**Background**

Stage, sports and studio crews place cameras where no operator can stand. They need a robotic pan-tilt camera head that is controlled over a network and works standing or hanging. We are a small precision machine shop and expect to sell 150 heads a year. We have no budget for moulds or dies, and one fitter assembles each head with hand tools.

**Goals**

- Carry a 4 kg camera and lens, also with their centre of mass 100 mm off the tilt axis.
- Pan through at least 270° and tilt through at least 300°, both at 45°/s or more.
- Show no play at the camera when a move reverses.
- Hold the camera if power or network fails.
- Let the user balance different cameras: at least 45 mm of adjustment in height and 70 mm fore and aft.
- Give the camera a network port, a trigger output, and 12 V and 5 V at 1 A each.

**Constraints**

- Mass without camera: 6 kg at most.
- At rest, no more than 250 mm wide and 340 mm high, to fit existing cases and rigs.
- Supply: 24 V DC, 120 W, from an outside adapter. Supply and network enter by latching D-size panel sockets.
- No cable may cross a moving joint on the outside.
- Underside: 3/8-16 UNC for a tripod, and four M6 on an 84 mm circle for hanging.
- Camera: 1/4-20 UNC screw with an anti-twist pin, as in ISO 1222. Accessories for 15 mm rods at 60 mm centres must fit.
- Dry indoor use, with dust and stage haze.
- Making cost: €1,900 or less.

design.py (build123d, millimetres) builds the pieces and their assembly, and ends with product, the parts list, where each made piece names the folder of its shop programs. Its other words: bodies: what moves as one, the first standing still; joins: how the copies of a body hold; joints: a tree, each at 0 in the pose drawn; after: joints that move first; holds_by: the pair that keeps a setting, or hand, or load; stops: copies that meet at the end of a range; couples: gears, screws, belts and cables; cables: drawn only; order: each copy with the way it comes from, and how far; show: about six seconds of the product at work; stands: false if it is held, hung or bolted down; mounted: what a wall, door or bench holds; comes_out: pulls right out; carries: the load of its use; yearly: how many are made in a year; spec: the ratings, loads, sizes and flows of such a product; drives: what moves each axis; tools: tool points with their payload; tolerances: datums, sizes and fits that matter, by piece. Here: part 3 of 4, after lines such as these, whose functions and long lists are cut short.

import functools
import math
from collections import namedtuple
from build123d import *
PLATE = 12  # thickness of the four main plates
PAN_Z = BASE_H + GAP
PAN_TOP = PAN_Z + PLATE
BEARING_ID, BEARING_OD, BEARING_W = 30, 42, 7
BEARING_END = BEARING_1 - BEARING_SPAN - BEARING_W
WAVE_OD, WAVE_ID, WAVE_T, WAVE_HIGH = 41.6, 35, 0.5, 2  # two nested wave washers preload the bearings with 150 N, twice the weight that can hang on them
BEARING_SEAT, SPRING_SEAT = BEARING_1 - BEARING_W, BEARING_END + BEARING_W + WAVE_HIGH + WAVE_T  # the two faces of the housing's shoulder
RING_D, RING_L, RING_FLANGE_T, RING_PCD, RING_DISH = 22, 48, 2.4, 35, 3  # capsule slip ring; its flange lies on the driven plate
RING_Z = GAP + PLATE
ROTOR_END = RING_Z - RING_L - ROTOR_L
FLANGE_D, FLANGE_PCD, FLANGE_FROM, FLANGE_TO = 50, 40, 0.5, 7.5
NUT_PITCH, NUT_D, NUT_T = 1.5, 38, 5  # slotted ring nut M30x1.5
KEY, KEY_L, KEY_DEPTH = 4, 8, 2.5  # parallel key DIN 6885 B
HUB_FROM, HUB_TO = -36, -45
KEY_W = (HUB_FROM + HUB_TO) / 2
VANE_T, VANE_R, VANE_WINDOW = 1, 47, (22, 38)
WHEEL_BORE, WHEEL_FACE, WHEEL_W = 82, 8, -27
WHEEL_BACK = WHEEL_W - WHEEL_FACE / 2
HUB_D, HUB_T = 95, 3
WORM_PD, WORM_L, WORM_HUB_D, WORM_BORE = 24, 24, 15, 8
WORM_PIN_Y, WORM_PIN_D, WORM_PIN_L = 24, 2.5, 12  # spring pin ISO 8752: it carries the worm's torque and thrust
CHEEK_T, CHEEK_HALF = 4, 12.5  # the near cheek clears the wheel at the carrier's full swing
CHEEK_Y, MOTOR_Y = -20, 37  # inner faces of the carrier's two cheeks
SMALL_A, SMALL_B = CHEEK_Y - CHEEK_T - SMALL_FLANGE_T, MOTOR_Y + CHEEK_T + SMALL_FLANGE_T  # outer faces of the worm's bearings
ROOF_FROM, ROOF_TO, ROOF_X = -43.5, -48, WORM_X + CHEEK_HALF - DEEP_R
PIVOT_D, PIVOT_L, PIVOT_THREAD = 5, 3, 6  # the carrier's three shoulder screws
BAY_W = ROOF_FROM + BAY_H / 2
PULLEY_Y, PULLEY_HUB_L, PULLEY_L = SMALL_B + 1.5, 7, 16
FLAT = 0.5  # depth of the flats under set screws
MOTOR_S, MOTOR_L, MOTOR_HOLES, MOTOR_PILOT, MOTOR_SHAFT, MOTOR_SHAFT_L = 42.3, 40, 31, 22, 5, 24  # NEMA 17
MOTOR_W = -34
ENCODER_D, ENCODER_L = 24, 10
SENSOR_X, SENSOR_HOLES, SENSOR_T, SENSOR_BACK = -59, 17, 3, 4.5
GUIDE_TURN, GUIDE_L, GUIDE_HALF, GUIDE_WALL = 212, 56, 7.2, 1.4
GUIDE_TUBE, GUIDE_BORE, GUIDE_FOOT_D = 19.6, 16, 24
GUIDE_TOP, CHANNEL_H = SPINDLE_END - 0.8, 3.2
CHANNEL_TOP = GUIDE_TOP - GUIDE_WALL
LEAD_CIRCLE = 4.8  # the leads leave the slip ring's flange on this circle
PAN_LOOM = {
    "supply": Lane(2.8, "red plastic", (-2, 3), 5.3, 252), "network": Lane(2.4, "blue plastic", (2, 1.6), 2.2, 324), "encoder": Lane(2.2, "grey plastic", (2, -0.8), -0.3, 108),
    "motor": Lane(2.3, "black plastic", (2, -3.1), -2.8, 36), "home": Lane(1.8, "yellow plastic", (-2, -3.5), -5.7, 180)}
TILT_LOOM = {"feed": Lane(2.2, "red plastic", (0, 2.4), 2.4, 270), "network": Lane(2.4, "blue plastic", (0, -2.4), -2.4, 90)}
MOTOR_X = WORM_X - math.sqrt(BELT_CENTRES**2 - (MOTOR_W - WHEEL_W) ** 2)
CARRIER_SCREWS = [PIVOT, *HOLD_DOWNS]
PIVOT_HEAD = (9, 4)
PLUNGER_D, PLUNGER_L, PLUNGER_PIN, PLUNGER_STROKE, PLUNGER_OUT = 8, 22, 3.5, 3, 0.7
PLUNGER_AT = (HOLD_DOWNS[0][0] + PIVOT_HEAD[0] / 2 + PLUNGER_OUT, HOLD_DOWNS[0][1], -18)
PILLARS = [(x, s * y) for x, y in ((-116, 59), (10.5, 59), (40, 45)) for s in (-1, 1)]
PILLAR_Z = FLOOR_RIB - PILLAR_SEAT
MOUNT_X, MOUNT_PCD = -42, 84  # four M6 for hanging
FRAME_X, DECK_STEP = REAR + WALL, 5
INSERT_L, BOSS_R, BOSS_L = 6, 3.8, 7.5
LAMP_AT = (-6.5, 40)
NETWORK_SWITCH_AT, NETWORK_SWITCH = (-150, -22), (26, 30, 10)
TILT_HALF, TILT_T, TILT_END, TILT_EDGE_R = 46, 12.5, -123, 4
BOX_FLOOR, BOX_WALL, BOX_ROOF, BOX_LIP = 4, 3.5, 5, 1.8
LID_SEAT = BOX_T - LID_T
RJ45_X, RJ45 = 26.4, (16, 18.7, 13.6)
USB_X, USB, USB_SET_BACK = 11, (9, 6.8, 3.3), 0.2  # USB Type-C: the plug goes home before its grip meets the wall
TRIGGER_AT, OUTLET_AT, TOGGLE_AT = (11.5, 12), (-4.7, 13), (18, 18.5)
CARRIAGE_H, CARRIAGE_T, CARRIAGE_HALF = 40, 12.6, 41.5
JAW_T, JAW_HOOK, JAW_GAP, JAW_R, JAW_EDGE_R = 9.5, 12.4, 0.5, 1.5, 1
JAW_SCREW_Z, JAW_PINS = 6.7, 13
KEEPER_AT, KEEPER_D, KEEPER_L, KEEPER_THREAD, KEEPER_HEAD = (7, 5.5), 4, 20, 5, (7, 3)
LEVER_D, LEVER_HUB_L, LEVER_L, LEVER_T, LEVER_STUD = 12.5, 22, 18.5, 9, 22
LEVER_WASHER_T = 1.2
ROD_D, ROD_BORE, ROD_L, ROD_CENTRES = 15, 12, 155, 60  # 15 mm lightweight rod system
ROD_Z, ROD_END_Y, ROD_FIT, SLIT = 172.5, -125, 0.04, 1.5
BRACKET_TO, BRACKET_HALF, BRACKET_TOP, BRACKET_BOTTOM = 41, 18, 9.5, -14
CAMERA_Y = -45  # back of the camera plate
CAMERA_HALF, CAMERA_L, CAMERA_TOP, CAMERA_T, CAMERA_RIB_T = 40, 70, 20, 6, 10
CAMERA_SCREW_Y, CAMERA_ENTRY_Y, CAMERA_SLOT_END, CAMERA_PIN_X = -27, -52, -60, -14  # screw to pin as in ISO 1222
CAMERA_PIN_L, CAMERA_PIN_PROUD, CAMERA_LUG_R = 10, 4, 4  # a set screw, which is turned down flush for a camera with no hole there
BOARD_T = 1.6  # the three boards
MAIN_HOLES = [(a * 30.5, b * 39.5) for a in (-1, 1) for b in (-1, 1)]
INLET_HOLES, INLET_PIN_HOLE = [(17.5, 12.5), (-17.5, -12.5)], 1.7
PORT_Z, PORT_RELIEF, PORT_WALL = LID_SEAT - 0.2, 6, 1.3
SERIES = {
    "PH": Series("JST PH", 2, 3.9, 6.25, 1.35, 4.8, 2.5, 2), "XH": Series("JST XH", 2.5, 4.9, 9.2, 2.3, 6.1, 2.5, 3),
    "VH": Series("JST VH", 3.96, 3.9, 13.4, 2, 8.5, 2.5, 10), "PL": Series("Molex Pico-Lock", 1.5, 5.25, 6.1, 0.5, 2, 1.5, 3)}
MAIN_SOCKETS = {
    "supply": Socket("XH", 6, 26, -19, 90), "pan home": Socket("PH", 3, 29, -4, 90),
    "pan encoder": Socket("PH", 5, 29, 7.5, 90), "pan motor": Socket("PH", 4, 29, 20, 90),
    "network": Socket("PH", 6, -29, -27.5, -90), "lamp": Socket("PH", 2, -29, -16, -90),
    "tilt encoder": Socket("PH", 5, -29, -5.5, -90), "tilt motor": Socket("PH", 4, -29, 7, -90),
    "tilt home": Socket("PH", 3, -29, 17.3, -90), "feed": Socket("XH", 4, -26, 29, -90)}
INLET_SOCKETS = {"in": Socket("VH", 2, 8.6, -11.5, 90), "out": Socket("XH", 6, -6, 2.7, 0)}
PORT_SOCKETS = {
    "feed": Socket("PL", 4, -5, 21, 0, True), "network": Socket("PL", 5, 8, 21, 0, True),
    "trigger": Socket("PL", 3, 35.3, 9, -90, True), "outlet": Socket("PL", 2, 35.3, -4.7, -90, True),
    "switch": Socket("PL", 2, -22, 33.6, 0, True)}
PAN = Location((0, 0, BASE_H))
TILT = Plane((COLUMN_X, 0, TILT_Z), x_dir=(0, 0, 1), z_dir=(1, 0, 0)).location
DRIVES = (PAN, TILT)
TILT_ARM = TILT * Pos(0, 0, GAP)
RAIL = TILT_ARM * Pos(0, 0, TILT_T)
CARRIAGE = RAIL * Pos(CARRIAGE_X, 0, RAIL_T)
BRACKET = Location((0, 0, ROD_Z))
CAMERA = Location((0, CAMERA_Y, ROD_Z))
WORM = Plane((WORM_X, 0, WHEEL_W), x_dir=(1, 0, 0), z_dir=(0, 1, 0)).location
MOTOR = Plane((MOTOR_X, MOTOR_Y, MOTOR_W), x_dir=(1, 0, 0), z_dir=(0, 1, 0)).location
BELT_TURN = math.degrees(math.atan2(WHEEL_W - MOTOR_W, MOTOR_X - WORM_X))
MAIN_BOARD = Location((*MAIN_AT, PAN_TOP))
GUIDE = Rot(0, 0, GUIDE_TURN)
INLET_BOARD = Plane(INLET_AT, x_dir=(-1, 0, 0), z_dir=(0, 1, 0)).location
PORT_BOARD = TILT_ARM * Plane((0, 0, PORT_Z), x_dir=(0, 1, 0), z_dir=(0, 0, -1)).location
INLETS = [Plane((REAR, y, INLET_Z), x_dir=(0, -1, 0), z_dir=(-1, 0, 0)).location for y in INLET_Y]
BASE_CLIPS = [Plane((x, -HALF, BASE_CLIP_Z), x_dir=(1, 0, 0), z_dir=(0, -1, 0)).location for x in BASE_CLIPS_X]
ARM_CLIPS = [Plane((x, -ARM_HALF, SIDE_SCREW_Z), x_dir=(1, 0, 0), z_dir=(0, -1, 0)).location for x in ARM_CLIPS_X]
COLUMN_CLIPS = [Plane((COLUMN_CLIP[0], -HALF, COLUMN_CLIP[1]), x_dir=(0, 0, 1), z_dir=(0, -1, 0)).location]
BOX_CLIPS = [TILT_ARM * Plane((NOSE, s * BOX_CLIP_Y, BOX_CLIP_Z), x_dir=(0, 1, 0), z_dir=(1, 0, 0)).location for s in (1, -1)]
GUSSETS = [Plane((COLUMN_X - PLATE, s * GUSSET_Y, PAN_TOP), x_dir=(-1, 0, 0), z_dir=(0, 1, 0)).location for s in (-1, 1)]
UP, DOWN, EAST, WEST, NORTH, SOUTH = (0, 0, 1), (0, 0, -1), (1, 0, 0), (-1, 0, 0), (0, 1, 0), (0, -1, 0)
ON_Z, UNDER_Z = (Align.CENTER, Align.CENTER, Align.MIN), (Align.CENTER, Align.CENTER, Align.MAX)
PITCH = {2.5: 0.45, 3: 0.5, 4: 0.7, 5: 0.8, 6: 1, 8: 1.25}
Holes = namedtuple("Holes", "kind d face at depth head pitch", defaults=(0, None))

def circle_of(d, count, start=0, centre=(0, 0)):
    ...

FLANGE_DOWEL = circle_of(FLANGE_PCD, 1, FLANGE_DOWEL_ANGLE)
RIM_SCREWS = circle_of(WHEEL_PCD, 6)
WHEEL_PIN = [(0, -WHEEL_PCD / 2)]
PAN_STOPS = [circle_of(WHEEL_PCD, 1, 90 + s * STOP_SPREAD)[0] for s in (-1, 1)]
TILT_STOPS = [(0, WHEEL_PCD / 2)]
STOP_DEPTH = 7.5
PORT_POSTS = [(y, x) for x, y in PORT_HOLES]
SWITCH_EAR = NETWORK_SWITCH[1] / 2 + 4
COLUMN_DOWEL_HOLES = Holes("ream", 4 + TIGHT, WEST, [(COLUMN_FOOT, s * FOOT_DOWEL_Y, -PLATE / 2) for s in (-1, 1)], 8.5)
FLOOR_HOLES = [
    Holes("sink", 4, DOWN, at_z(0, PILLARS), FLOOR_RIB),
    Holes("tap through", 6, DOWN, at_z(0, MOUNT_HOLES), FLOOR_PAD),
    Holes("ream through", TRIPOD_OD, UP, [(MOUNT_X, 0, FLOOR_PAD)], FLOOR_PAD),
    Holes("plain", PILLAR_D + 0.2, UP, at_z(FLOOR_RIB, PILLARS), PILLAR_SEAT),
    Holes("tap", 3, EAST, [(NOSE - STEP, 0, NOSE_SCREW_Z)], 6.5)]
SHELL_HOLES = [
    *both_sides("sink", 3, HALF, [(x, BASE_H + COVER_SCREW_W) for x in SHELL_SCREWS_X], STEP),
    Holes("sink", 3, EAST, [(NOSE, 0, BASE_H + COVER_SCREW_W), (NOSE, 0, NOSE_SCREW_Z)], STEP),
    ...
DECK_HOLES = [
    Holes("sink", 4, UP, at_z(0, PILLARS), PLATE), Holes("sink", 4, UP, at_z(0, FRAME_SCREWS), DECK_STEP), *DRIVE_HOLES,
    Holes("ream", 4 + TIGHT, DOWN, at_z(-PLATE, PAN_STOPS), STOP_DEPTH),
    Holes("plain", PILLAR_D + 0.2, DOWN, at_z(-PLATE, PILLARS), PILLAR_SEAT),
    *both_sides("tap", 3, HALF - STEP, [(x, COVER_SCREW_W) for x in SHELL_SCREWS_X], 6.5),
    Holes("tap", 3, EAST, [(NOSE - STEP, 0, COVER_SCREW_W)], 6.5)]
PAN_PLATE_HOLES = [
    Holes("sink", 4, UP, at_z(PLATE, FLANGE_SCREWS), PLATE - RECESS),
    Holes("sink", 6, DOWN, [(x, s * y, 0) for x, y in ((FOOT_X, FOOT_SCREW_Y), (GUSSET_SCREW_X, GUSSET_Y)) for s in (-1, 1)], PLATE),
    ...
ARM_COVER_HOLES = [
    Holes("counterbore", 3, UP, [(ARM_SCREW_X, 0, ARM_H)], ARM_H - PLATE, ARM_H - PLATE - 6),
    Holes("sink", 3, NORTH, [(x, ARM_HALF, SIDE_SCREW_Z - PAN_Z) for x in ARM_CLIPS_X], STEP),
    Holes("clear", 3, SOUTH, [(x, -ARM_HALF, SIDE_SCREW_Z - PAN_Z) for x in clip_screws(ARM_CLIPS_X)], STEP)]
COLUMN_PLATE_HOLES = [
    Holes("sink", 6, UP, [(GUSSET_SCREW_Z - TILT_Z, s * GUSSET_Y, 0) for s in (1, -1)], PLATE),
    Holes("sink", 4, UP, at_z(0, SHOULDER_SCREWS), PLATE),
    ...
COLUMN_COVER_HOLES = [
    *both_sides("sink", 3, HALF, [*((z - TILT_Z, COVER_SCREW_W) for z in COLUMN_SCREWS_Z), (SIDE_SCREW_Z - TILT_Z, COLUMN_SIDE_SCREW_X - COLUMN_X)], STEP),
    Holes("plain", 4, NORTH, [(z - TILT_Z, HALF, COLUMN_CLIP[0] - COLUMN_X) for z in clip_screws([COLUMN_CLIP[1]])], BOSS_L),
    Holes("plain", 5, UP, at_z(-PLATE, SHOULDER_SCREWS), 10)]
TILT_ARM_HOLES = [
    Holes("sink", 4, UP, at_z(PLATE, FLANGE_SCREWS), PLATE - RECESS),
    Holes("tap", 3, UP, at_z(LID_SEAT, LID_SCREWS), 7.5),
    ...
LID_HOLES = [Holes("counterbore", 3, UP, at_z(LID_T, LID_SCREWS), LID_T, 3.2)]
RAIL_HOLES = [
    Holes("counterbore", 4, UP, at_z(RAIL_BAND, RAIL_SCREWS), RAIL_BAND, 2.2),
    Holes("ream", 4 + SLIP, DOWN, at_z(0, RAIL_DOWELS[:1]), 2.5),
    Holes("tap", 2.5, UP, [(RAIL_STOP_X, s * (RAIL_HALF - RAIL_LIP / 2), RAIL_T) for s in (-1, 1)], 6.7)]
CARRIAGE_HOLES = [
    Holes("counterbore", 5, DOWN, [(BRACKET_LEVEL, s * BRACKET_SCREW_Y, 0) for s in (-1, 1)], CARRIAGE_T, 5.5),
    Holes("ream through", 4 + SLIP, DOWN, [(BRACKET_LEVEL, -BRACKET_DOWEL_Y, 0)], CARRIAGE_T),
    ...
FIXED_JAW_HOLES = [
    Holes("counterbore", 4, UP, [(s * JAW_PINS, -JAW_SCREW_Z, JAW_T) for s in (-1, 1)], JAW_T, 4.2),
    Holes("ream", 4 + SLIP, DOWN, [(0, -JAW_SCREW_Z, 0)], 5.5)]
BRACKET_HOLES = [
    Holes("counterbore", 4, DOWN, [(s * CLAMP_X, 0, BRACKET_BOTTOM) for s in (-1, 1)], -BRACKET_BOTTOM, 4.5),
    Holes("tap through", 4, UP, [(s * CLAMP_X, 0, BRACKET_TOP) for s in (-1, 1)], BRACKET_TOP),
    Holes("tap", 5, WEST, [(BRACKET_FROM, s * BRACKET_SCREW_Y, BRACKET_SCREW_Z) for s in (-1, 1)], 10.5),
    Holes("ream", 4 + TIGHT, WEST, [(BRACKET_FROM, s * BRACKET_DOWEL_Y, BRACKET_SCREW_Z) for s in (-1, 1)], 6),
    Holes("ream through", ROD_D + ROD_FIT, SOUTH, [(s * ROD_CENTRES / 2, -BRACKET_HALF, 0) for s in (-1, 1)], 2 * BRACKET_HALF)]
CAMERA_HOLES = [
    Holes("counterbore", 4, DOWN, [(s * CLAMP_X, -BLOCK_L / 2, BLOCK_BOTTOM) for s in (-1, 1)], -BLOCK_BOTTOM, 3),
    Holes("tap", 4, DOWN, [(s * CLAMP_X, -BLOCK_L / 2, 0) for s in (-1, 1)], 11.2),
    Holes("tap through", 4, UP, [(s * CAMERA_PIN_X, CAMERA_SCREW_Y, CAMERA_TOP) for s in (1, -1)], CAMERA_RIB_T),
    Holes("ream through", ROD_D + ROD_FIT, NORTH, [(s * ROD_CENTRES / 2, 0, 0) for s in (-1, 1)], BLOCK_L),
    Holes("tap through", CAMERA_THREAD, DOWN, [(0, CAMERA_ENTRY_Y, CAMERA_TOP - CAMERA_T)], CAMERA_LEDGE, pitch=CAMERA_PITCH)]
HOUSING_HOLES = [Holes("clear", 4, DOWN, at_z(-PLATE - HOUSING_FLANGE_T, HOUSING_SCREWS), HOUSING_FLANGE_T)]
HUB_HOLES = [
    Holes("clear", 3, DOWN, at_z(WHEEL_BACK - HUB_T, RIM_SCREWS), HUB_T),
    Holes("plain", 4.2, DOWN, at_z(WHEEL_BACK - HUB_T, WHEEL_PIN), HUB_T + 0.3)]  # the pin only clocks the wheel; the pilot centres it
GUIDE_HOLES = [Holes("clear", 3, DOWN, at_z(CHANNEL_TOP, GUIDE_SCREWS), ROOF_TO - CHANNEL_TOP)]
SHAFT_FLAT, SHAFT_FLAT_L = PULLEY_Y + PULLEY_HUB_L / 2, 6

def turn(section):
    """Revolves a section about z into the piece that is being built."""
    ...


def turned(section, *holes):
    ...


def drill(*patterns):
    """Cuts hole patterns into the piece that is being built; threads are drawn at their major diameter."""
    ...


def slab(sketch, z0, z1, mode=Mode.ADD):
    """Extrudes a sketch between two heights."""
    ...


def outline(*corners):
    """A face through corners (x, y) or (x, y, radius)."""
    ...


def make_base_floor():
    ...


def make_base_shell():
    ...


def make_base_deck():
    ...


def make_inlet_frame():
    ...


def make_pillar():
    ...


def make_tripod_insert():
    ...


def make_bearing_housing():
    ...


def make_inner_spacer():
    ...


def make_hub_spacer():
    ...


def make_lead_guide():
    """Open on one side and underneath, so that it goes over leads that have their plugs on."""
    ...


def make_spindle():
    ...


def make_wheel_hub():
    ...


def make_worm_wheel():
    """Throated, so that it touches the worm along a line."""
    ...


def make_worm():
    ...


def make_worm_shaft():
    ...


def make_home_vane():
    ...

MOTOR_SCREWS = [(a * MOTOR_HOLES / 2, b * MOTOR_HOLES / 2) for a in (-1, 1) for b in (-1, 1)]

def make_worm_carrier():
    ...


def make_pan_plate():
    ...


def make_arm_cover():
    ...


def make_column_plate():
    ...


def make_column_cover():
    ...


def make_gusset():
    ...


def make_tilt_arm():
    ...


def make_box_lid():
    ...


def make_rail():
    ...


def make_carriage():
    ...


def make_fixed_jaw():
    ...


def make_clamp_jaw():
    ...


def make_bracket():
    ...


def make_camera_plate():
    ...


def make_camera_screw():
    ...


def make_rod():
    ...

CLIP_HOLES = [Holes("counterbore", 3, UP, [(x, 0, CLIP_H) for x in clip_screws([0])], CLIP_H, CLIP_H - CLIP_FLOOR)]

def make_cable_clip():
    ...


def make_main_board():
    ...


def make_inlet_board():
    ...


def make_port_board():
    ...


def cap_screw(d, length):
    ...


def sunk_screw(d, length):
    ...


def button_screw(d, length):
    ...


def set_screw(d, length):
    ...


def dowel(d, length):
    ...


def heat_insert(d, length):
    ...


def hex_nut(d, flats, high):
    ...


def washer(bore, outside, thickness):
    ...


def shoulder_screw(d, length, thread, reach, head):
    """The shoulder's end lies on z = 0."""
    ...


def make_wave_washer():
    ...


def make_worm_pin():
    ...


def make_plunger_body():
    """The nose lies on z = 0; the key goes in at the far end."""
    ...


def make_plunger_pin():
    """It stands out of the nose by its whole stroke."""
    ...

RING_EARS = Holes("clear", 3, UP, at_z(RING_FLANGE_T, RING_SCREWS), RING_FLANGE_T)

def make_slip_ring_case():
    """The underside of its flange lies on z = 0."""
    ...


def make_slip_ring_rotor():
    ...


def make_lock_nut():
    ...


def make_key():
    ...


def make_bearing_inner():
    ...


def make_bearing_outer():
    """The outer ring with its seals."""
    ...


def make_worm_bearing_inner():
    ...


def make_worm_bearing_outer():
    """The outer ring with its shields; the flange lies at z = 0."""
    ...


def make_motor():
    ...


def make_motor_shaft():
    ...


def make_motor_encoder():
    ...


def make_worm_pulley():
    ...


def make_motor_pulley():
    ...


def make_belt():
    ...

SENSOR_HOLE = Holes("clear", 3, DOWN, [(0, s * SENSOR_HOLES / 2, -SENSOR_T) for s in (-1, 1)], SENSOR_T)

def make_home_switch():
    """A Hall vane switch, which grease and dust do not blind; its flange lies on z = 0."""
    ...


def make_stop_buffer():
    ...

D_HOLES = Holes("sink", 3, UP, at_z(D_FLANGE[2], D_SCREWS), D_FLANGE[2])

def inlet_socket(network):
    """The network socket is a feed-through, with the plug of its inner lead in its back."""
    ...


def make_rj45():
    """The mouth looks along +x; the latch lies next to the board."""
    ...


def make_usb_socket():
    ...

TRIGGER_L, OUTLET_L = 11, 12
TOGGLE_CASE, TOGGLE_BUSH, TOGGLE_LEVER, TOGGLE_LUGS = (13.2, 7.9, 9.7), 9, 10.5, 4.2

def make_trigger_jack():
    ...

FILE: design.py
def make_power_outlet():
    with BuildPart() as outlet:
        add(hex_nut(7, 11, 2.2), rotation=(0, 0, 12))
        turn([(0, -OUTLET_L), (3.5, -OUTLET_L), (3.5, -5), (4, -5), (4, 0), (6.4, 0), (6.4, 0.7), (4, 0.7), (4, 7.5, 0.4), (2.9, 7.5), (2.9, -3), (1, -3), (1, 5.5, 0.4), (0, 5.5)])
    return outlet.part


def make_toggle_switch():
    with BuildPart() as switch:
        Box(*TOGGLE_CASE, align=UNDER_Z)
        turn([(0, 0), (3, 0), (3, TOGGLE_BUSH), (1.2, TOGGLE_BUSH), (1.5, TOGGLE_BUSH + TOGGLE_LEVER, 0.6), (0, TOGGLE_BUSH + TOGGLE_LEVER)])
        with Locations((0, 0, -TOGGLE_CASE[2]), (-4.7, 0, -TOGGLE_CASE[2])):
            Box(0.8, 2, TOGGLE_LUGS, align=UNDER_Z)
    return switch.part


def make_status_lamp():
    return turned([(0, -7), (3.04, -7, 0.3), (3.04, 0), (4, 0), (4, 1.2, 0.6), (0, 1.2)])


SWITCH_HOLES = Holes("clear", 3, UP, [(0, s * SWITCH_EAR, 2) for s in (-1, 1)], 2)


def make_network_switch():
    with BuildPart() as switch:
        Box(*NETWORK_SWITCH, align=ON_Z)
        with BuildSketch():
            SlotCenterToCenter(2 * SWITCH_EAR, 8, rotation=90)
        extrude(amount=2)
        drill(SWITCH_HOLES)
    return switch.part


@functools.cache
def wire_socket(series, ways):
    """A shrouded socket with its keyed plug in; the origin lies amid the pins, and the entry looks along -y."""
    s = SERIES[series]
    width = s.pitch * (ways - 1) + s.more
    with BuildPart() as socket:
        with Locations((0, (s.back - s.front) / 2, 0)):
            Box(width, s.front + s.back, s.high, align=ON_Z)
        with Locations((0, -s.front - s.out / 2, s.high / 2)):
            Box(width - 1, s.out, 0.8 * s.high)
    return socket.part


def make_clamp_lever():
    r = LEVER_D / 2
    with BuildPart() as lever:
        turn([(0, -LEVER_STUD), (3, -LEVER_STUD, 0.6), (3, 0), (r, 0), (r, LEVER_HUB_L, 0.6), (r - 1.5, LEVER_HUB_L), (r - 1.5, LEVER_HUB_L - 0.4), (0, LEVER_HUB_L - 0.4)])
        slab(outline((0, r - 0.1), (-LEVER_L, r - 0.1, 1.5), (-LEVER_L, 0, 1.5), (-8, 0, 7), (-3, 0.9 - r), (0, 0.9 - r)), LEVER_HUB_L - LEVER_T, LEVER_HUB_L - 0.6)
    return lever.part


def make_lever_washer():
    return washer(6.4, 14, LEVER_WASHER_T)


# ---------------------------------------------------------------- placing
def seats(frame, *patterns, sunk=0):
    """Where the screws of hole patterns bear; sunk goes further into the hole."""
    return [frame * Plane(p, z_dir=h.face).location * Pos(0, 0, -h.head - sunk) for h in patterns for p in h.at]


def on_drives(*places):
    return [drive * place for drive in DRIVES for place in places]


def shifted(frame, z, points):
    return [frame * Pos(x, y, z) for x, y in points]


def set_screws(frame, d, z):
    """A pulley's two: one on the shaft's flat, and one a quarter turn on."""
    return [frame * HALF_TURN * Pos(d / 2 - FLAT + 5, 0, z) * OUT_X, frame * Rot(0, 0, 270) * Pos(d / 2 + 5, 0, z) * OUT_X]


def socket_place(frame, socket):
    return frame * Location((socket.x, socket.y, 0), (0, 0, socket.turn)) * (Rot(0, 180, 0) if socket.behind else Pos(0, 0, BOARD_T))


HERE = Location()
FLIP, HALF_TURN = Rot(180, 0, 0), Rot(0, 0, 180)
OUT_X = Rot(0, 90, 0)
PAN_PLATE = Location((0, 0, PAN_Z))
FIXED_JAW = CARRIAGE * Plane((0, -CARRIAGE_HALF, 0), x_dir=(-1, 0, 0), z_dir=SOUTH).location
CLAMP_JAW = CARRIAGE * Plane((0, CARRIAGE_HALF, 0), x_dir=(1, 0, 0), z_dir=NORTH).location
LEVER = CLAMP_JAW * Location((0, -JAW_SCREW_Z, JAW_T + LEVER_WASHER_T), (0, 0, -90))
SENSOR = Pos(SENSOR_X, 0, ROOF_TO)
RING = Pos(0, 0, RING_Z)
PLUNGER = Plane(PLUNGER_AT, z_dir=WEST).location
FRAME = Plane((FRAME_X, 0, 0), x_dir=SOUTH, z_dir=WEST).location
TRIGGER, OUTLET = (TILT_ARM * Plane((x, TILT_HALF, z), x_dir=EAST, z_dir=NORTH).location for x, z in (TRIGGER_AT, OUTLET_AT))
TOGGLE = TILT_ARM * Plane((TOGGLE_AT[0], BOX_WALL - TILT_HALF, TOGGLE_AT[1]), x_dir=EAST, z_dir=SOUTH).location
SWITCH = Location((*NETWORK_SWITCH_AT, PAN_TOP))
BOARDS = {"Main board": (MAIN_BOARD, MAIN_SOCKETS), "Inlet board": (INLET_BOARD, INLET_SOCKETS), "Port board": (PORT_BOARD, PORT_SOCKETS)}


def socket_name(s):
    return f"{s.series}{s.ways} side socket"


def sockets(name):
    return [socket_place(frame, s) * wire_socket(s.series, s.ways) for frame, table in BOARDS.values() for s in table.values() if socket_name(s) == name]


def placed(piece, places):
    return [place * piece for place in places]

if __name__ == "__main__":
    sunk_m3, sunk_m4, sunk_m6, board_screw = sunk_screw(3, 8), sunk_screw(4, 20), sunk_screw(6, 25), button_screw(3, 8)
    bearings = on_drives(Pos(0, 0, BEARING_SEAT), Pos(0, 0, BEARING_END))
    worm_bearings = on_drives(WORM * Pos(0, 0, SMALL_A), WORM * Pos(0, 0, SMALL_B) * FLIP)
    stops = [*shifted(PAN, -PLATE, PAN_STOPS), *shifted(TILT, -PLATE, TILT_STOPS)]
    lid = TILT_ARM * Pos(0, 0, LID_SEAT)
    assembly = Compound(children=[
        HERE * make_base_floor(),  # Base floor-1
        Pos(MOUNT_X, 0, 0) * make_tripod_insert(),  # Tripod insert-1
        *placed(make_pillar(), shifted(HERE, PILLAR_Z, PILLARS)),  # Pillar
        HERE * make_base_shell(),  # Base shell-1
        PAN * make_base_deck(),  # Base deck-1
        *placed(sunk_screw(4, 12), seats(HERE, FLOOR_HOLES[0])),  # Floor screw
        *placed(sunk_m4, seats(PAN, DECK_HOLES[0])),  # Plate screw
        *placed(sunk_m4, seats(TILT, COLUMN_PLATE_HOLES[1])),  # Column cover screw
        *placed(sunk_m3, seats(HERE, *SHELL_HOLES[:3]) + seats(PAN_PLATE, ARM_COVER_HOLES[1]) + seats(TILT, *COLUMN_COVER_HOLES[:2])),  # Cover screw
        *placed(heat_insert(3, INSERT_L), seats(HERE, SHELL_HOLES[3]) + seats(TILT, COLUMN_COVER_HOLES[2]) + seats(HERE, SHELL_HOLES[4])),  # Small insert
        *placed(heat_insert(4, 8), seats(TILT, COLUMN_COVER_HOLES[3])),  # Large insert
        INLETS[0] * inlet_socket(False),  # Power inlet-1
        INLETS[1] * inlet_socket(True),  # Network inlet-1
        *placed(sunk_screw(3, 12), [place for inlet in INLETS for place in seats(inlet, D_HOLES)]),  # Inlet screw
        FRAME * make_inlet_frame(),  # Inlet frame-1
        *placed(sunk_screw(4, 12), seats(PAN, DECK_HOLES[1])),  # Frame screw, thread lock
        INLET_BOARD * make_inlet_board(),  # Inlet board-1
        *placed(make_bearing_housing(), DRIVES),  # Bearing housing
        *placed(cap_screw(4, 10), on_drives(*seats(HERE, *HOUSING_HOLES))),  # Drive screw, thread lock
        *placed(make_bearing_outer(), bearings),  # Joint bearing outer ring
        *placed(make_bearing_inner(), bearings),  # Joint bearing inner ring
        *placed(make_wave_washer(), on_drives(*(Pos(0, 0, BEARING_END + BEARING_W + k * WAVE_T) for k in (1, 0)))),  # Wave washer
        *placed(make_inner_spacer(), on_drives(Pos(0, 0, BEARING_END + BEARING_W))),  # Inner spacer
        *placed(make_hub_spacer(), on_drives(Pos(0, 0, HUB_FROM))),  # Hub spacer
        *placed(make_spindle(), DRIVES),  # Spindle
        *placed(make_slip_ring_case(), on_drives(RING)),  # Slip ring case
        *placed(make_slip_ring_rotor(), on_drives(RING * GUIDE)),  # Slip ring rotor
        *placed(board_screw, on_drives(*seats(RING, RING_EARS))),  # Slip ring screw
        *placed(make_key(), on_drives(Pos(BEARING_ID / 2 - KEY_DEPTH, 0, KEY_W) * OUT_X)),  # Key
        *placed(make_wheel_hub(), DRIVES),  # Wheel hub
        *placed(make_worm_wheel(), on_drives(Pos(0, 0, WHEEL_W))),  # Worm wheel
        *placed(button_screw(3, 10), on_drives(*seats(HERE, HUB_HOLES[0]))),  # Rim screw, thread lock
        *placed(dowel(4, 20), on_drives(*shifted(HERE, WHEEL_BACK - HUB_T + 0.5, WHEEL_PIN))),  # Wheel pin
        *placed(dowel(4, 16), [place * Pos(0, 0, STOP_DEPTH - 16) for place in stops]),  # Stop pin
        *placed(make_stop_buffer(), [place * Pos(0, 0, -8) for place in stops]),  # Stop buffer
        *placed(make_home_vane(), on_drives(Pos(0, 0, HUB_TO - VANE_T))),  # Home vane
        *placed(make_lock_nut(), on_drives(Pos(0, 0, HUB_TO - VANE_T - NUT_T))),  # Lock nut, thread lock
        *placed(make_worm_carrier(), DRIVES),  # Worm carrier
        *placed(shoulder_screw(PIVOT_D, PIVOT_L, 4, PIVOT_THREAD, PIVOT_HEAD), on_drives(*(place * FLIP for place in shifted(HERE, -PLATE, CARRIER_SCREWS)))),  # Carrier screw, thread lock
        *placed(make_plunger_body(), on_drives(PLUNGER)),  # Mesh plunger body, thread lock
        *placed(make_plunger_pin(), on_drives(PLUNGER * Pos(0, 0, PLUNGER_OUT - PLUNGER_STROKE))),  # Mesh plunger pin
        *placed(make_worm_bearing_outer(), worm_bearings),  # Worm bearing outer ring
        *placed(make_worm_bearing_inner(), worm_bearings),  # Worm bearing inner ring
        *placed(make_worm(), on_drives(WORM * HALF_TURN)),  # Worm
        *placed(make_worm_shaft(), on_drives(WORM * HALF_TURN)),  # Worm shaft
        *placed(hex_nut(WORM_BORE, 13, 4), on_drives(WORM * Pos(0, 0, SMALL_A - 4))),  # Worm nut, thread lock
        *placed(set_screw(4, 5), on_drives(*set_screws(WORM, WORM_BORE, SHAFT_FLAT))),  # Worm set screw, thread lock
        *placed(make_worm_pin(), on_drives(WORM * HALF_TURN * Pos(WORM_PIN_L / 2, 0, WORM_PIN_Y) * OUT_X * Rot(0, 0, 90))),  # Worm pin
        *placed(make_worm_pulley(), on_drives(WORM * HALF_TURN * Pos(0, 0, PULLEY_Y))),  # Worm pulley
        *placed(make_motor(), on_drives(MOTOR)),  # Motor
        *placed(make_motor_shaft(), on_drives(MOTOR * HALF_TURN)),  # Motor shaft
        *placed(make_motor_encoder(), on_drives(MOTOR)),  # Motor encoder
        *placed(cap_screw(3, 8), on_drives(*shifted(MOTOR, CHEEK_T, MOTOR_SCREWS))),  # Motor screw, thread lock
        *placed(make_motor_pulley(), on_drives(MOTOR * HALF_TURN * Pos(0, 0, PULLEY_Y - MOTOR_Y))),  # Motor pulley
        *placed(set_screw(3, 5), on_drives(*set_screws(MOTOR, MOTOR_SHAFT, SHAFT_FLAT - MOTOR_Y))),  # Motor set screw, thread lock
        *placed(make_belt(), on_drives(WORM * Location((0, 0, PULLEY_Y + (PULLEY_HUB_L + PULLEY_L) / 2), (0, 0, BELT_TURN)))),  # Belt
        *placed(make_home_switch(), on_drives(SENSOR)),  # Home switch
        *placed(board_screw, on_drives(*seats(SENSOR, SENSOR_HOLE)) + seats(SWITCH, SWITCH_HOLES)),  # Switch screw
        *placed(make_lead_guide(), DRIVES),  # Lead guide
        *placed(button_screw(3, 10), on_drives(*seats(HERE, *GUIDE_HOLES))),  # Guide screw
        *placed(dowel(4, 10), on_drives(*shifted(HERE, FLANGE_TO - 4.5, FLANGE_DOWEL))),  # Flange dowel
        *placed(sunk_screw(4, 12), seats(PAN_PLATE, PAN_PLATE_HOLES[0]) + seats(TILT_ARM, TILT_ARM_HOLES[0])),  # Flange screw, thread lock
        PAN_PLATE * make_pan_plate(),  # Pan plate-1
        PAN_PLATE * make_arm_cover(),  # Arm cover-1
        *placed(cap_screw(3, 12), seats(PAN_PLATE, ARM_COVER_HOLES[0])),  # Nose screw
        TILT * make_column_plate(),  # Column plate-1
        *placed(make_gusset(), GUSSETS),  # Gusset
        *placed(sunk_m6, seats(PAN_PLATE, PAN_PLATE_HOLES[1]) + seats(TILT, COLUMN_PLATE_HOLES[0])),  # Column screw
        *placed(dowel(4, 16), seats(TILT, COLUMN_DOWEL_HOLES, sunk=8)),  # Column dowel
        TILT * make_column_cover(),  # Column cover-1
        TILT * Pos(*LAMP_AT, 0) * make_status_lamp(),  # Status lamp-1
        SWITCH * make_network_switch(),  # Network switch-1
        MAIN_BOARD * make_main_board(),  # Main board-1
        TILT_ARM * make_tilt_arm(),  # Tilt arm-1
        PORT_BOARD * make_port_board(),  # Port board-1
        *placed(board_screw, shifted(INLET_BOARD, BOARD_T, INLET_HOLES) + shifted(MAIN_BOARD, BOARD_T, MAIN_HOLES) + shifted(TILT_ARM, PORT_Z, PORT_POSTS)),  # Board screw
        *sockets("PH2 side socket"),  # PH2 side socket
        *sockets("PH3 side socket"),  # PH3 side socket
        *sockets("PH4 side socket"),  # PH4 side socket
        *sockets("PH5 side socket"),  # PH5 side socket
        *sockets("PH6 side socket"),  # PH6 side socket
        *sockets("XH4 side socket"),  # XH4 side socket
        *sockets("XH6 side socket"),  # XH6 side socket
        *sockets("VH2 side socket"),  # VH2 side socket
        *sockets("PL2 side socket"),  # PL2 side socket
        *sockets("PL3 side socket"),  # PL3 side socket
        *sockets("PL4 side socket"),  # PL4 side socket
        *sockets("PL5 side socket"),  # PL5 side socket
        PORT_BOARD * Pos(TILT_HALF, RJ45_X, BOARD_T) * make_rj45(),  # Camera network socket-1
        PORT_BOARD * Pos(TILT_HALF - USB_SET_BACK, USB_X, BOARD_T) * make_usb_socket(),  # USB socket-1
        TRIGGER * make_trigger_jack(),  # Trigger jack-1
        OUTLET * make_power_outlet(),  # Power outlet-1
        TOGGLE * make_toggle_switch(),  # Camera power switch-1
        TOGGLE * Pos(0, 0, BOX_WALL) * hex_nut(6, 8, 2),  # Switch nut-1
        lid * make_box_lid(),  # Box lid-1
        *placed(cap_screw(3, 8), seats(lid, *LID_HOLES)),  # Lid screw
        RAIL * make_rail(),  # Rail-1
        *placed(button_screw(4, 8), seats(RAIL, RAIL_HOLES[0])),  # Rail screw, thread lock
        *placed(dowel(4, 8), seats(TILT_ARM, TILT_ARM_HOLES[4], sunk=6)),  # Rail dowel
        *placed(button_screw(2.5, 6), seats(RAIL, RAIL_HOLES[2])),  # Rail stop screw
        CARRIAGE * make_carriage(),  # Carriage-1
        FIXED_JAW * make_fixed_jaw(),  # Fixed jaw-1
        CLAMP_JAW * make_clamp_jaw(),  # Clamp jaw-1
        *placed(cap_screw(4, 12), seats(FIXED_JAW, FIXED_JAW_HOLES[0])),  # Jaw screw
        *placed(dowel(4, 12), seats(CARRIAGE, CARRIAGE_HOLES[3], CARRIAGE_HOLES[5], sunk=7)),  # Jaw pin
        CLAMP_JAW * Pos(KEEPER_AT[0], -KEEPER_AT[1], JAW_GAP) * FLIP * shoulder_screw(KEEPER_D, KEEPER_L, 3, KEEPER_THREAD, KEEPER_HEAD),  # Keeper screw, thread lock-1
        LEVER * Pos(0, 0, -LEVER_WASHER_T) * make_lever_washer(),  # Lever washer-1
        LEVER * make_clamp_lever(),  # Clamp lever-1
        BRACKET * make_bracket(),  # Bracket-1
        *placed(cap_screw(5, 16), seats(CARRIAGE, CARRIAGE_HOLES[0])),  # Bracket screw
        *placed(dowel(4, 12), seats(BRACKET, BRACKET_HOLES[3], sunk=6)),  # Bracket dowel
        *placed(make_rod(), [Plane((s * ROD_CENTRES / 2, ROD_END_Y, ROD_Z), z_dir=NORTH).location for s in (-1, 1)]),  # Rod
        CAMERA * make_camera_plate(),  # Camera plate-1
        *placed(cap_screw(4, 16), seats(BRACKET, BRACKET_HOLES[0]) + seats(CAMERA, CAMERA_HOLES[0])),  # Rod clamp screw
        CAMERA * Pos(0, CAMERA_SCREW_Y, CAMERA_TOP - CAMERA_T) * make_camera_screw(),  # Camera screw-1
        CAMERA * Pos(CAMERA_PIN_X, CAMERA_SCREW_Y, CAMERA_TOP + CAMERA_PIN_PROUD) * set_screw(4, CAMERA_PIN_L),  # Camera pin-1
        *placed(make_cable_clip(), BASE_CLIPS + COLUMN_CLIPS + BOX_CLIPS + ARM_CLIPS),  # Cable clip
        *placed(cap_screw(3, 10), [place for clip in BASE_CLIPS + COLUMN_CLIPS + BOX_CLIPS for place in seats(clip, *CLIP_HOLES)]),  # Clip screw
        *placed(cap_screw(3, 16), [place for clip in ARM_CLIPS for place in seats(clip, *CLIP_HOLES)]),  # Long clip screw
    ])


# ---------------------------------------------------------------- product
def n(name, *numbers):
    return [f"{name}-{k}" for k in numbers]


def first(name, count, start=1):
    return n(name, *range(start, start + count))


def own(k, name, count=1):
    """The copies of a piece that belong to drive k: 0 is pan, 1 is tilt."""
    return first(name, count, k * count + 1)


def point(frame, *p):
    return (frame * Pos(*p)).position


def way(frame, v):
    return [round(c, 6) for c in point(frame, *v) - frame.position]


def socket_copies(board_name):
    seen, out = {}, {}
    for name, (_, table) in BOARDS.items():
        for use, s in table.items():
            seen[socket_name(s)] = seen.get(socket_name(s), 0) + 1
            out[name, use] = f"{socket_name(s)}-{seen[socket_name(s)]}"
    return [copy for (name, _), copy in out.items() if name == board_name]


def fixed_parts(k):
    counts = {"Bearing housing": 1, "Drive screw, thread lock": 6, "Joint bearing outer ring": 2, "Wave washer": 2, "Worm carrier": 1, "Carrier screw, thread lock": 3,
              "Mesh plunger body, thread lock": 1, "Mesh plunger pin": 1, "Worm bearing outer ring": 2, "Motor": 1, "Motor encoder": 1, "Motor screw, thread lock": 4, "Belt": 1,
              "Home switch": 1, "Switch screw": 2, "Slip ring rotor": 1, "Lead guide": 1, "Guide screw": 2}
    return [copy for name, count in counts.items() for copy in own(k, name, count)]


def turning_parts(k):
    counts = {"Spindle": 1, "Joint bearing inner ring": 2, "Inner spacer": 1, "Hub spacer": 1, "Key": 1, "Wheel hub": 1, "Worm wheel": 1, "Rim screw, thread lock": 6, "Wheel pin": 1,
              "Home vane": 1, "Lock nut, thread lock": 1, "Flange dowel": 1, "Flange screw, thread lock": 6, "Slip ring case": 1, "Slip ring screw": 3}
    return [copy for name, count in counts.items() for copy in own(k, name, count)]


def worm_parts(k):
    counts = {"Worm": 1, "Worm shaft": 1, "Worm pin": 1, "Worm nut, thread lock": 1, "Worm pulley": 1, "Worm set screw, thread lock": 2, "Worm bearing inner ring": 2}
    return [copy for name, count in counts.items() for copy in own(k, name, count)]


def rotor_parts(k):
    return own(k, "Motor shaft") + own(k, "Motor pulley") + own(k, "Motor set screw, thread lock", 2)


def drive_joins(k):
    one = lambda name: own(k, name)[0]
    return [*([ring, one("Worm carrier"), "press"] for ring in own(k, "Worm bearing outer ring", 2)),
            [one("Worm pin"), one("Worm"), "press"], [one("Worm pin"), one("Worm shaft"), "press"],
            [one("Flange dowel"), one("Spindle"), "press"], [one("Wheel pin"), one("Worm wheel"), "press"]]


def put(copies, side=None, travel=30, frame=HERE):
    step = {"put": [copies] if isinstance(copies, str) else copies}
    return {**step, "from": way(frame, side), "travel": travel} if side else step


def moved(copy, frame, *moves):
    return {"put": [copy], "path": [way(frame, m) for m in moves]}


def group(name, *steps):
    return {"group": name, "steps": list(steps)}


def drive_steps(k, axis, stops):
    """Builds one drive onto its plate."""
    f, c = DRIVES[k], lambda name, count=1: own(k, name, count)
    bearing = lambda i: [c("Joint bearing outer ring", 2)[i], c("Joint bearing inner ring", 2)[i]]
    small = lambda i: [c("Worm bearing outer ring", 2)[i], c("Worm bearing inner ring", 2)[i]]
    return [
        put(n("Stop pin", *stops), DOWN, 20, f), put(n("Stop buffer", *stops), DOWN, 15, f),
        group(f"{axis} bearings", put(c("Bearing housing")), put(bearing(0), UP, 15, f)),
        put(f"@{axis} bearings", DOWN, 25, f), put(c("Drive screw, thread lock", 6), DOWN, 35, f),
        group(f"{axis} spindle", put(c("Spindle")), put(c("Flange dowel"), UP, 12, f)),
        put(f"@{axis} spindle", UP, 60, f), put(c("Inner spacer"), DOWN, 50, f), *(put(copy, DOWN, 35, f) for copy in c("Wave washer", 2)), put(bearing(1), DOWN, 30, f),
        put(c("Hub spacer"), DOWN, 25, f), put(c("Key"), EAST, 50, f),
        group(f"{axis} wheel", put(c("Wheel hub")), put(c("Worm wheel"), UP, 12, f), put(c("Wheel pin"), UP, 25, f), put(c("Rim screw, thread lock", 6), DOWN, 22, f)),
        put(f"@{axis} wheel", DOWN, 45, f), put(c("Home vane"), DOWN, 12, f), put(c("Lock nut, thread lock"), DOWN, 12, f),
        group(f"{axis} belt set", put(c("Worm pulley")), put(c("Belt"), NORTH, 15, f), put(c("Motor pulley"), SOUTH, 22, f)),
        group(f"{axis} worm unit", put(c("Worm carrier")), put(small(0), SOUTH, 30, f), put(small(1), NORTH, 25, f),
              moved(c("Worm")[0], f, (0, 0, BAY_W - WHEEL_W), (40, 0, 0)), put(c("Worm shaft"), NORTH, 95, f),
              put(c("Worm nut, thread lock"), SOUTH, 22, f), put(c("Worm pin"), WEST, 30, f),
              put(c("Motor") + c("Motor encoder") + c("Motor shaft"), SOUTH, 110, f), put(c("Motor screw, thread lock", 4), NORTH, 32, f),
              put(f"@{axis} belt set", NORTH, 22, f),
              put(c("Worm set screw, thread lock", 2)[0], WEST, 12, f), put(c("Worm set screw, thread lock", 2)[1], UP, 25, f),
              put(c("Motor set screw, thread lock", 2)[0], WEST, 30, f), put(c("Motor set screw, thread lock", 2)[1], UP, 30, f),
              put(c("Home switch"), DOWN, 22, f), put(c("Switch screw", 2), DOWN, 16, f)),
        moved(f"@{axis} worm unit", f, (-12, 0, 0), (0, 0, -48)), put(c("Carrier screw, thread lock", 3), DOWN, 55, f),
        put(c("Mesh plunger body, thread lock") + c("Mesh plunger pin"), EAST, 14, f)]


def ring_steps(k):
    """The slip ring goes in once the driven plate is on, and the guide over its leads."""
    f, c = DRIVES[k], lambda name, count=1: own(k, name, count)
    return [put(c("Slip ring case") + c("Slip ring rotor"), UP, 80, f), put(c("Slip ring screw", 3), UP, 30, f), put(c("Lead guide"), DOWN, 22, f), put(c("Guide screw", 2), DOWN, 15, f)]


def board_group(name, *more, side=UP):
    frame = BOARDS[name][0]
    return group(name.lower(), put(f"{name}-1"), put(socket_copies(name), side, 16, frame), *(put(copy, UP, 16, frame) for copy in more))


def cable(d, finish, *corners):
    """A cable through corners (body, point), bent there to 3.3 diameters."""
    bodies, points = zip(*[(body, Vector(p)) for body, p in corners])
    legs = [(b - a).normalized() for a, b in zip(points, points[1:])]
    through = [(bodies[0], points[0], legs[0])]
    for body, p, a, b in zip(bodies[1:], points[1:], legs, legs[1:]):
        reach = 3.3 * d * math.tan(math.radians(a.get_angle(b)) / 2)
        through += [(body, p - a * reach, a), (body, p + b * reach, b)] if reach > 0.2 else [(body, p, b)]
    through.append((bodies[-1], points[-1], legs[-1]))
    return {"d": d, "finish": finish, "through": [[body, [round(v, 2) for v in p], [round(v, 4) for v in t]] for body, p, t in through]}


def on(body, frame, *points):
    return [(body, point(frame, *p)) for p in points]


def plug(body, board_name, use, straight=0):
    """The end of a plug, and a point that far in front of it."""
    frame, table = BOARDS[board_name]
    s = SERIES[table[use].series]
    return on(body, socket_place(frame, table[use]), *[(0, -s.front - s.out - k, s.high / 2) for k in sorted({0, straight})])


def into(*args):
    return plug(*args)[::-1]


def to_rotor(k, use, beyond_guide, *start):
    """A lead of the fixed link: from a corner that far beyond the guide's mouth, along its channel and up to the slip ring's rotor."""
    lane = (PAN_LOOM, TILT_LOOM)[k][use]
    level = CHANNEL_TOP - CHANNEL_H / 2
    way_in = [(GUIDE_L + beyond_guide, lane.across, level), (GUIDE_FOOT_D / 2 - 1.5, lane.across, level), (*lane.rotor, level), (*lane.rotor, ROTOR_END)]
    return cable(lane.d, lane.finish, *start, *on(("base", "pan body")[k], DRIVES[k] * GUIDE, *way_in))


def from_flange(k, use, rise, *end):
    """A lead of the turning link: from the slip ring's flange to a corner that far above it, and on."""
    lane = (PAN_LOOM, TILT_LOOM)[k][use]
    place = circle_of(LEAD_CIRCLE, 1, lane.flange)[0]
    return cable(lane.d, lane.finish, *on(("pan body", "tilt arm")[k], DRIVES[k] * RING, (*place, RING_FLANGE_T - RING_DISH), (*place, rise)), *end)


def lamp_lead(finish, side):
    """From the lamp through the column plate's pockets to the main board; the two leads lie side by side."""
    lane = [(LAMP_AT[0] - 2.5, LAMP_AT[1] + 1.7, -6), (-21, 38, -7), (-26, 33.5, -9.5), (-38, 21.5, -9.5), (-52, 16, -7), (-163, 16, -7), (-175, 16, -16), (-193, 16, -16)]
    body, end = plug("pan body", "Main board", "lamp")[0]
    return cable(1.1, finish, *on(body, TILT, *[(x, y + side, z) for x, y, z in lane]), (body, end - Vector(0, side, 0)))


MOTOR_LEAD = (MOTOR_X + 15, MOTOR_Y - MOTOR_L, MOTOR_W - 15)
ENCODER_LEAD = (MOTOR_X + 6, MOTOR_Y - MOTOR_L - ENCODER_L, MOTOR_W - 3)
SENSOR_LEAD = (SENSOR_X - SENSOR_BACK, -5, ROOF_TO - SENSOR_T / 2)
SWITCH_FACE = NETWORK_SWITCH[0] / 2


def beyond(p, y):
    return p, (p[0], y, p[2])


ALU, BLACK = "aluminium 6061-T6", "black anodised"


def made(material=ALU, finish=BLACK):
    return {"material": material, "finish": finish}


def unit(name, material, finish, grams, *threads):
    listed = [{"male": male, "d": d, "pitch": pitch, "from": a, "to": b} for male, d, pitch, a, b in threads]
    return {"bought": name, "material": material, "finish": finish, "grams": grams, **({"threads": listed} if listed else {})}


def standard(name, finish="stainless steel"):
    return {"bought": name, "finish": finish}


MADE = {
    "Base floor": made(), "Base deck": made(), "Base shell": made("PA12", "black paint"), "Pillar": made(finish="aluminium"), "Tripod insert": made("stainless steel 303", "stainless steel"),
    "Inlet frame": made(finish="aluminium"), "Bearing housing": made(finish="aluminium"), "Inner spacer": made(finish="aluminium"), "Hub spacer": made(finish="aluminium"),
    "Spindle": made("aluminium 7075-T6", "aluminium"), "Wheel hub": made(finish="aluminium"), "Worm shaft": made("stainless steel 303", "stainless steel"),
    "Worm carrier": made(finish="aluminium"), "Home vane": made("steel DC01", "zinc steel"), "Lead guide": made("PA12", "white plastic"),
    "Pan plate": made(), "Arm cover": made("PA12", "black paint"), "Column plate": made(), "Gusset": made(finish="aluminium"), "Column cover": made("PA12", "black paint"),
    "Tilt arm": made(), "Box lid": made(), "Rail": made(finish="aluminium"), "Carriage": made(), "Fixed jaw": made(), "Clamp jaw": made(),
    "Bracket": made(), "Rod": made(), "Camera plate": made(), "Camera screw": made("stainless steel 303", "stainless steel"), "Cable clip": made("PA12", "black plastic"),
    "Main board": made("FR4", "green"), "Inlet board": made("FR4", "green"), "Port board": made("FR4", "green")}
STEPPER = "NEMA 17 stepper motor 42 x 40 with magnetic encoder, D shaft 5, 0.42 N m at 1.7 A, 1.6 ohm"
JOINT_BEARING, WORM_BEARING = "thin section bearing 30 x 42 x 7, radial, sealed (6806-2RS)", "flanged ball bearing F698-2Z, 8 x 19 x 6"
SLIP_RING = "capsule slip ring 22 x 48 with flange and leads, 24 circuits of 2 A, two of its pairs for 100BASE-TX"
MESH_PLUNGER = "spring plunger M8 x 22, pin, socket, steel, 10 to 38 N"
BOUGHT = {
    # The mesh and the carrier's feet are packed with synthetic worm-gear grease (friction 0.08 or less).
    "Worm": unit("worm, module 2, one start, right hand, pitch diameter 24, bore 8, hardened and ground, in worm-gear grease", "hardened steel, 58 HRC", "ground steel", 104),
    "Worm wheel": unit("throated worm wheel rim, module 2, 50 teeth, right hand, bore 82, tin bronze CuSn12", "phosphor bronze", "bronze", 181,
                       *((False, 3, 0.5, [round(x, 3), round(y, 3), -WHEEL_FACE / 2], [round(x, 3), round(y, 3), WHEEL_FACE / 2]) for x, y in RIM_SCREWS)),
    "Worm pin": {**unit("slotted spring pin ISO 8752 2.5 x 12, heavy duty, 4.38 kN", "spring steel", "oiled spring steel", 0.27), "flexible": True},
    "Wave washer": {**unit("wave spring washer for bearing 6004, 41.6 x 35 x 0.5, 75 N", "spring steel", "bright steel", 1.558), "flexible": True},
    "Mesh plunger body, thread lock": unit(MESH_PLUNGER, "mild steel", "blackened steel", 5.38, (True, PLUNGER_D, PITCH[PLUNGER_D], [0, 0, -PLUNGER_L], [0, 0, 0])),
    "Mesh plunger pin": unit(MESH_PLUNGER, "hardened steel", "hardened steel", 0.533),
    # The carrier screws are tightened to 1 N m only, so that their shoulders do not sink into the plate and clamp the foot.
    "Carrier screw, thread lock": unit("precision shoulder screw 5 x 3, M4, 12.9", "alloy steel 12.9", "blackened steel", 2.9, (True, 4, 0.7, [0, 0, 0], [0, 0, -PIVOT_THREAD])),
    "Keeper screw, thread lock": unit("precision shoulder screw 4 x 20, M3, 12.9", "alloy steel 12.9", "blackened steel", 3.1, (True, 3, 0.5, [0, 0, 0], [0, 0, -KEEPER_THREAD])),
    "Slip ring case": unit(SLIP_RING, "PA6-GF30", "black plastic", 34), "Slip ring rotor": unit(SLIP_RING, "PA6-GF30", "black plastic", 6),
    "Motor": unit(STEPPER, "laminated steel", "black paint", 276, *((False, 3, 0.5, [x, y, 0], [x, y, -4.5]) for x, y in MOTOR_SCREWS)),
    "Motor shaft": unit(STEPPER, "stainless steel 303", "ground steel", 4), "Motor encoder": unit(STEPPER, "PA6-GF30", "grey plastic", 8),
    "Joint bearing outer ring": unit(JOINT_BEARING, "bearing steel", "ground steel", 15), "Joint bearing inner ring": unit(JOINT_BEARING, "bearing steel", "ground steel", 10),
    "Worm bearing outer ring": unit(WORM_BEARING, "bearing steel", "ground steel", 6), "Worm bearing inner ring": unit(WORM_BEARING, "bearing steel", "ground steel", 2),
    "Worm pulley": unit("timing pulley GT2, 40 teeth, 6 mm belt, bore 8", "aluminium 6061", "aluminium", 15, (False, 4, 0.7, [4, 0, 3.5], [9, 0, 3.5]), (False, 4, 0.7, [0, 4, 3.5], [0, 9, 3.5])),

    "Motor pulley": unit("timing pulley GT2, 20 teeth, 6 mm belt, bore 5", "aluminium 6061", "aluminium", 6, (False, 3, 0.5, [2.5, 0, 3.5], [8, 0, 3.5]), (False, 3, 0.5, [0, 2.5, 3.5], [0, 8, 3.5])),
    "Belt": {**unit("timing belt GT2, 2 mm pitch, 6 wide, endless, 136 long, 68 teeth", "rubber", "black rubber", 1), "flexible": True},
    "Lock nut, thread lock": unit("slotted ring or lock nut M30x1.5, 6 slots, 38 x 5", "brass", "nickel", 17.8, (False, BEARING_ID, NUT_PITCH, [0, 0, 0], [0, 0, NUT_T])),
    "Key": unit("square-ended parallel key DIN6885 B 4 x 4 x 8", "steel C45", "steel", 1),
    "Home switch": unit("Hall vane home switch, 5 mm slot, 3.3 V, with lead", "PC", "black plastic", 3),
    "Wheel pin": unit("hardened dowel pin 4 m6 x 20, steel, ISO 8734", "hardened steel, 60 HRC", "ground steel", 2),
    "Stop pin": unit("hardened dowel pin 4 m6 x 16, steel, ISO 8734", "hardened steel, 60 HRC", "ground steel", 1.6),
    "Stop buffer": unit("rubber buffer sleeve 3.7 x 8 x 8", "rubber NBR", "black rubber", 0.4),
    "Power inlet": unit("XLR 6-pole D-size panel socket with latch, 24 V, 7.5 A a pin", "PA6-GF30", "black plastic", 22),
    "Network inlet": unit("etherCON RJ45 D-size feed-through panel socket with latch", "PA6-GF30", "black plastic", 26),
    "Network switch": unit("3-port 100 Mbit Ethernet switch module, 5 to 40 V, 0.5 W", "FR4", "dark grey plastic", 12),
    "Status lamp": unit("press-in LED indicator 6 mm, blue, 3 V 5 mA", "PC", "#2a30ff plastic", 0.5),
    "Camera network socket": unit("RJ45 shielded board socket, 8P8C, latch down", "brass", "nickel", 4),
    "USB socket": unit("USB-C board socket, power only, 5 V 3 A", "stainless steel", "nickel", 1),
    "Trigger jack": unit("2.5 mm stereo jack socket, screw-in M6x0.5", "brass", "nickel", 2, (True, 6, 0.5, [0, 0, 0], [0, 0, -5])),
    "Power outlet": unit("locking DC socket 5.5 x 2.1, screw-in M8x0.75, 12 V 5 A", "brass", "nickel", 6, (True, 8, 0.75, [0, 0, 0], [0, 0, -5])),
    "Camera power switch": unit("toggle switch M6, on-off, SPST, 3 A 250 V", "brass", "nickel", 3.8, (True, 6, 0.75, [0, 0, 0], [0, 0, TOGGLE_BUSH])),
    "Switch nut": unit("panel nut M6x0.75, 8 across flats", "brass", "nickel", 0.5, (False, 6, 0.75, [0, 0, 0], [0, 0, 2])),
    "Clamp lever": unit("wing lever with steel stud M6x22", "aluminium", BLACK, 14, (True, 6, 1, [0, 0, 0], [0, 0, -LEVER_STUD])),
    "Lever washer": unit("washer 6.4 x 14 x 1.2, NF E 25-514 M", "stainless steel", "stainless steel", 1),
    **{socket_name(s): unit(f"{SERIES[s.series].make} keyed socket with plug, {s.ways}-way, side entry, {SERIES[s.series].amps} A a pin", "PA6", "white plastic", round(0.1 * SERIES[s.series].pitch * s.ways, 2))
       for _, table in BOARDS.values() for s in table.values()},
    "Floor screw": standard("ISO10642 M4x12"), "Plate screw": standard("ISO10642 M4x20"), "Flange screw, thread lock": standard("ISO10642 M4x12"), "Column screw": standard("ISO10642 M6x25"),
    "Cover screw": standard("ISO10642 M3x8", "blackened steel"), "Inlet screw": standard("ISO10642 M3x12", "blackened steel"), "Lid screw": standard("ISO4762 M3x8", "blackened steel"),
    "Nose screw": standard("ISO4762 M3x12", "blackened steel"), "Drive screw, thread lock": standard("ISO4762 M4x10"), "Motor screw, thread lock": standard("ISO4762 M3x8"),
    "Rim screw, thread lock": standard("ISO7380 M3x10"), "Switch screw": standard("ISO7380 M3x8"), "Board screw": standard("ISO7380 M3x8"),
    "Rail screw, thread lock": standard("ISO7380 M4x8"), "Rail stop screw": standard("ISO7380 M2.5x6"), "Jaw screw": standard("ISO4762 M4x12"), "Bracket screw": standard("ISO4762 M5x16"),
    "Rod clamp screw": standard("ISO4762 M4x16"), "Clip screw": standard("ISO4762 M3x10"), "Long clip screw": standard("ISO4762 M3x16"),
    # The worm nut is run up finger-tight only (0.05 N m), since it preloads the worm's two bearings.
    "Worm set screw, thread lock": standard("ISO4026 M4x5", "blackened steel"), "Motor set screw, thread lock": standard("ISO4026 M3x5", "blackened steel"), "Worm nut, thread lock": standard("ISO4035 M8x1", "zinc steel"),
    "Small insert": standard("INSERT M3x6", "brass"), "Large insert": standard("INSERT M4x8", "brass"),
    "Frame screw, thread lock": standard("ISO10642 M4x12", "blackened steel"), "Column cover screw": standard("ISO10642 M4x20", "blackened steel"),
    "Slip ring screw": standard("ISO7380 M3x8"), "Guide screw": standard("ISO7380 M3x10"), "Flange dowel": standard("ISO2338 4x10"),
    "Column dowel": standard("ISO2338 4x16"), "Rail dowel": standard("ISO2338 4x8"), "Jaw pin": standard("ISO2338 4x12"), "Bracket dowel": standard("ISO2338 4x12"), "Camera pin": standard("ISO4026 M4x10")}
BLOCK_TRAVEL = -BRACKET_HALF - CAMERA_Y
LEVER_TURNS = math.ceil((LEVER_STUD - JAW_T - LEVER_WASHER_T) / PITCH[6])  # a quarter turn frees the carriage; the thread is greased, and the rail runs dry

product = {
    "name": "Robotic pan-tilt camera head",
    "yearly": 150,
    "pieces": {**{name: {"folder": name.lower().replace(" ", "_"), **piece} for name, piece in MADE.items()}, **BOUGHT},
    "bodies": {
        "base": ["Base floor-1"],
        "pan worm": worm_parts(0), "pan rotor": rotor_parts(0),
        "pan body": ["Pan plate-1", "Arm cover-1", "Nose screw-1", "Column plate-1", "Column cover-1", "Status lamp-1", "Network switch-1", "Main board-1", "Stop pin-3", "Stop buffer-3",
                     *turning_parts(0), *fixed_parts(1), *socket_copies("Main board"), *first("Gusset", 2), *first("Column screw", 6), *first("Column dowel", 2), *first("Column cover screw", 2),
                     *first("Cover screw", 8, 7), *n("Small insert", 5, 6), *first("Large insert", 2), *n("Switch screw", 5, 6), *first("Board screw", 4, 3),
                     *n("Cable clip", 3, 6, 7), *n("Clip screw", 5, 6), *first("Long clip screw", 4)],
        "tilt worm": worm_parts(1), "tilt rotor": rotor_parts(1),
        "tilt arm": ["Tilt arm-1", "Port board-1", "Camera network socket-1", "USB socket-1", "Trigger jack-1", "Power outlet-1", "Camera power switch-1", "Switch nut-1", "Box lid-1", "Rail-1",
                     *turning_parts(1), *socket_copies("Port board"), *first("Board screw", 4, 7), *first("Lid screw", 4), *first("Rail screw, thread lock", 4), *first("Rail dowel", 2),
                     *first("Rail stop screw", 2), *n("Cable clip", 4, 5), *first("Clip screw", 4, 7)],
        "carriage": ["Carriage-1", "Fixed jaw-1", "Clamp jaw-1", "Keeper screw, thread lock-1", "Lever washer-1", "Bracket-1", *first("Jaw screw", 2), *first("Jaw pin", 3), *first("Bracket screw", 2),
                     *first("Bracket dowel", 2), *n("Rod clamp screw", 1, 2)],
        "lever": ["Clamp lever-1"],
        "platform": ["Camera plate-1", *first("Rod", 2), *n("Rod clamp screw", 3, 4)], "camera screw": ["Camera screw-1"], "camera pin": ["Camera pin-1"]},
    "joins": [
        *drive_joins(0), *drive_joins(1),
        *([f"Stop pin-{k}", plate, "press"] for k, plate in ((1, "Base deck-1"), (2, "Base deck-1"), (3, "Column plate-1"))),
        *([f"Stop buffer-{k}", f"Stop pin-{k}", "press"] for k in (1, 2, 3)),
        # The inserts are knurled and are pushed in hot
        *([copy, "Base shell-1", "press"] for copy in n("Small insert", 1, 2, 3, 4, 7, 8)),
        *([copy, "Column cover-1", "press"] for copy in n("Small insert", 5, 6) + first("Large insert", 2)),
        *([copy, "Column plate-1", "press"] for copy in first("Column dowel", 2)), *([copy, "Tilt arm-1", "press"] for copy in first("Rail dowel", 2)),
        *([copy, "Carriage-1", "press"] for copy in first("Jaw pin", 3)), *([copy, "Bracket-1", "press"] for copy in first("Bracket dowel", 2)),
        *([copy, f"{name}-1", "solder"] for name in BOARDS for copy in socket_copies(name)),
        ["Camera network socket-1", "Port board-1", "solder"], ["USB socket-1", "Port board-1", "solder"],
        ["Tripod insert-1", "Base floor-1", "press"], ["Status lamp-1", "Column plate-1", "press"],
        *([copy, "Camera plate-1", "clamp"] for copy in first("Rod", 2))],
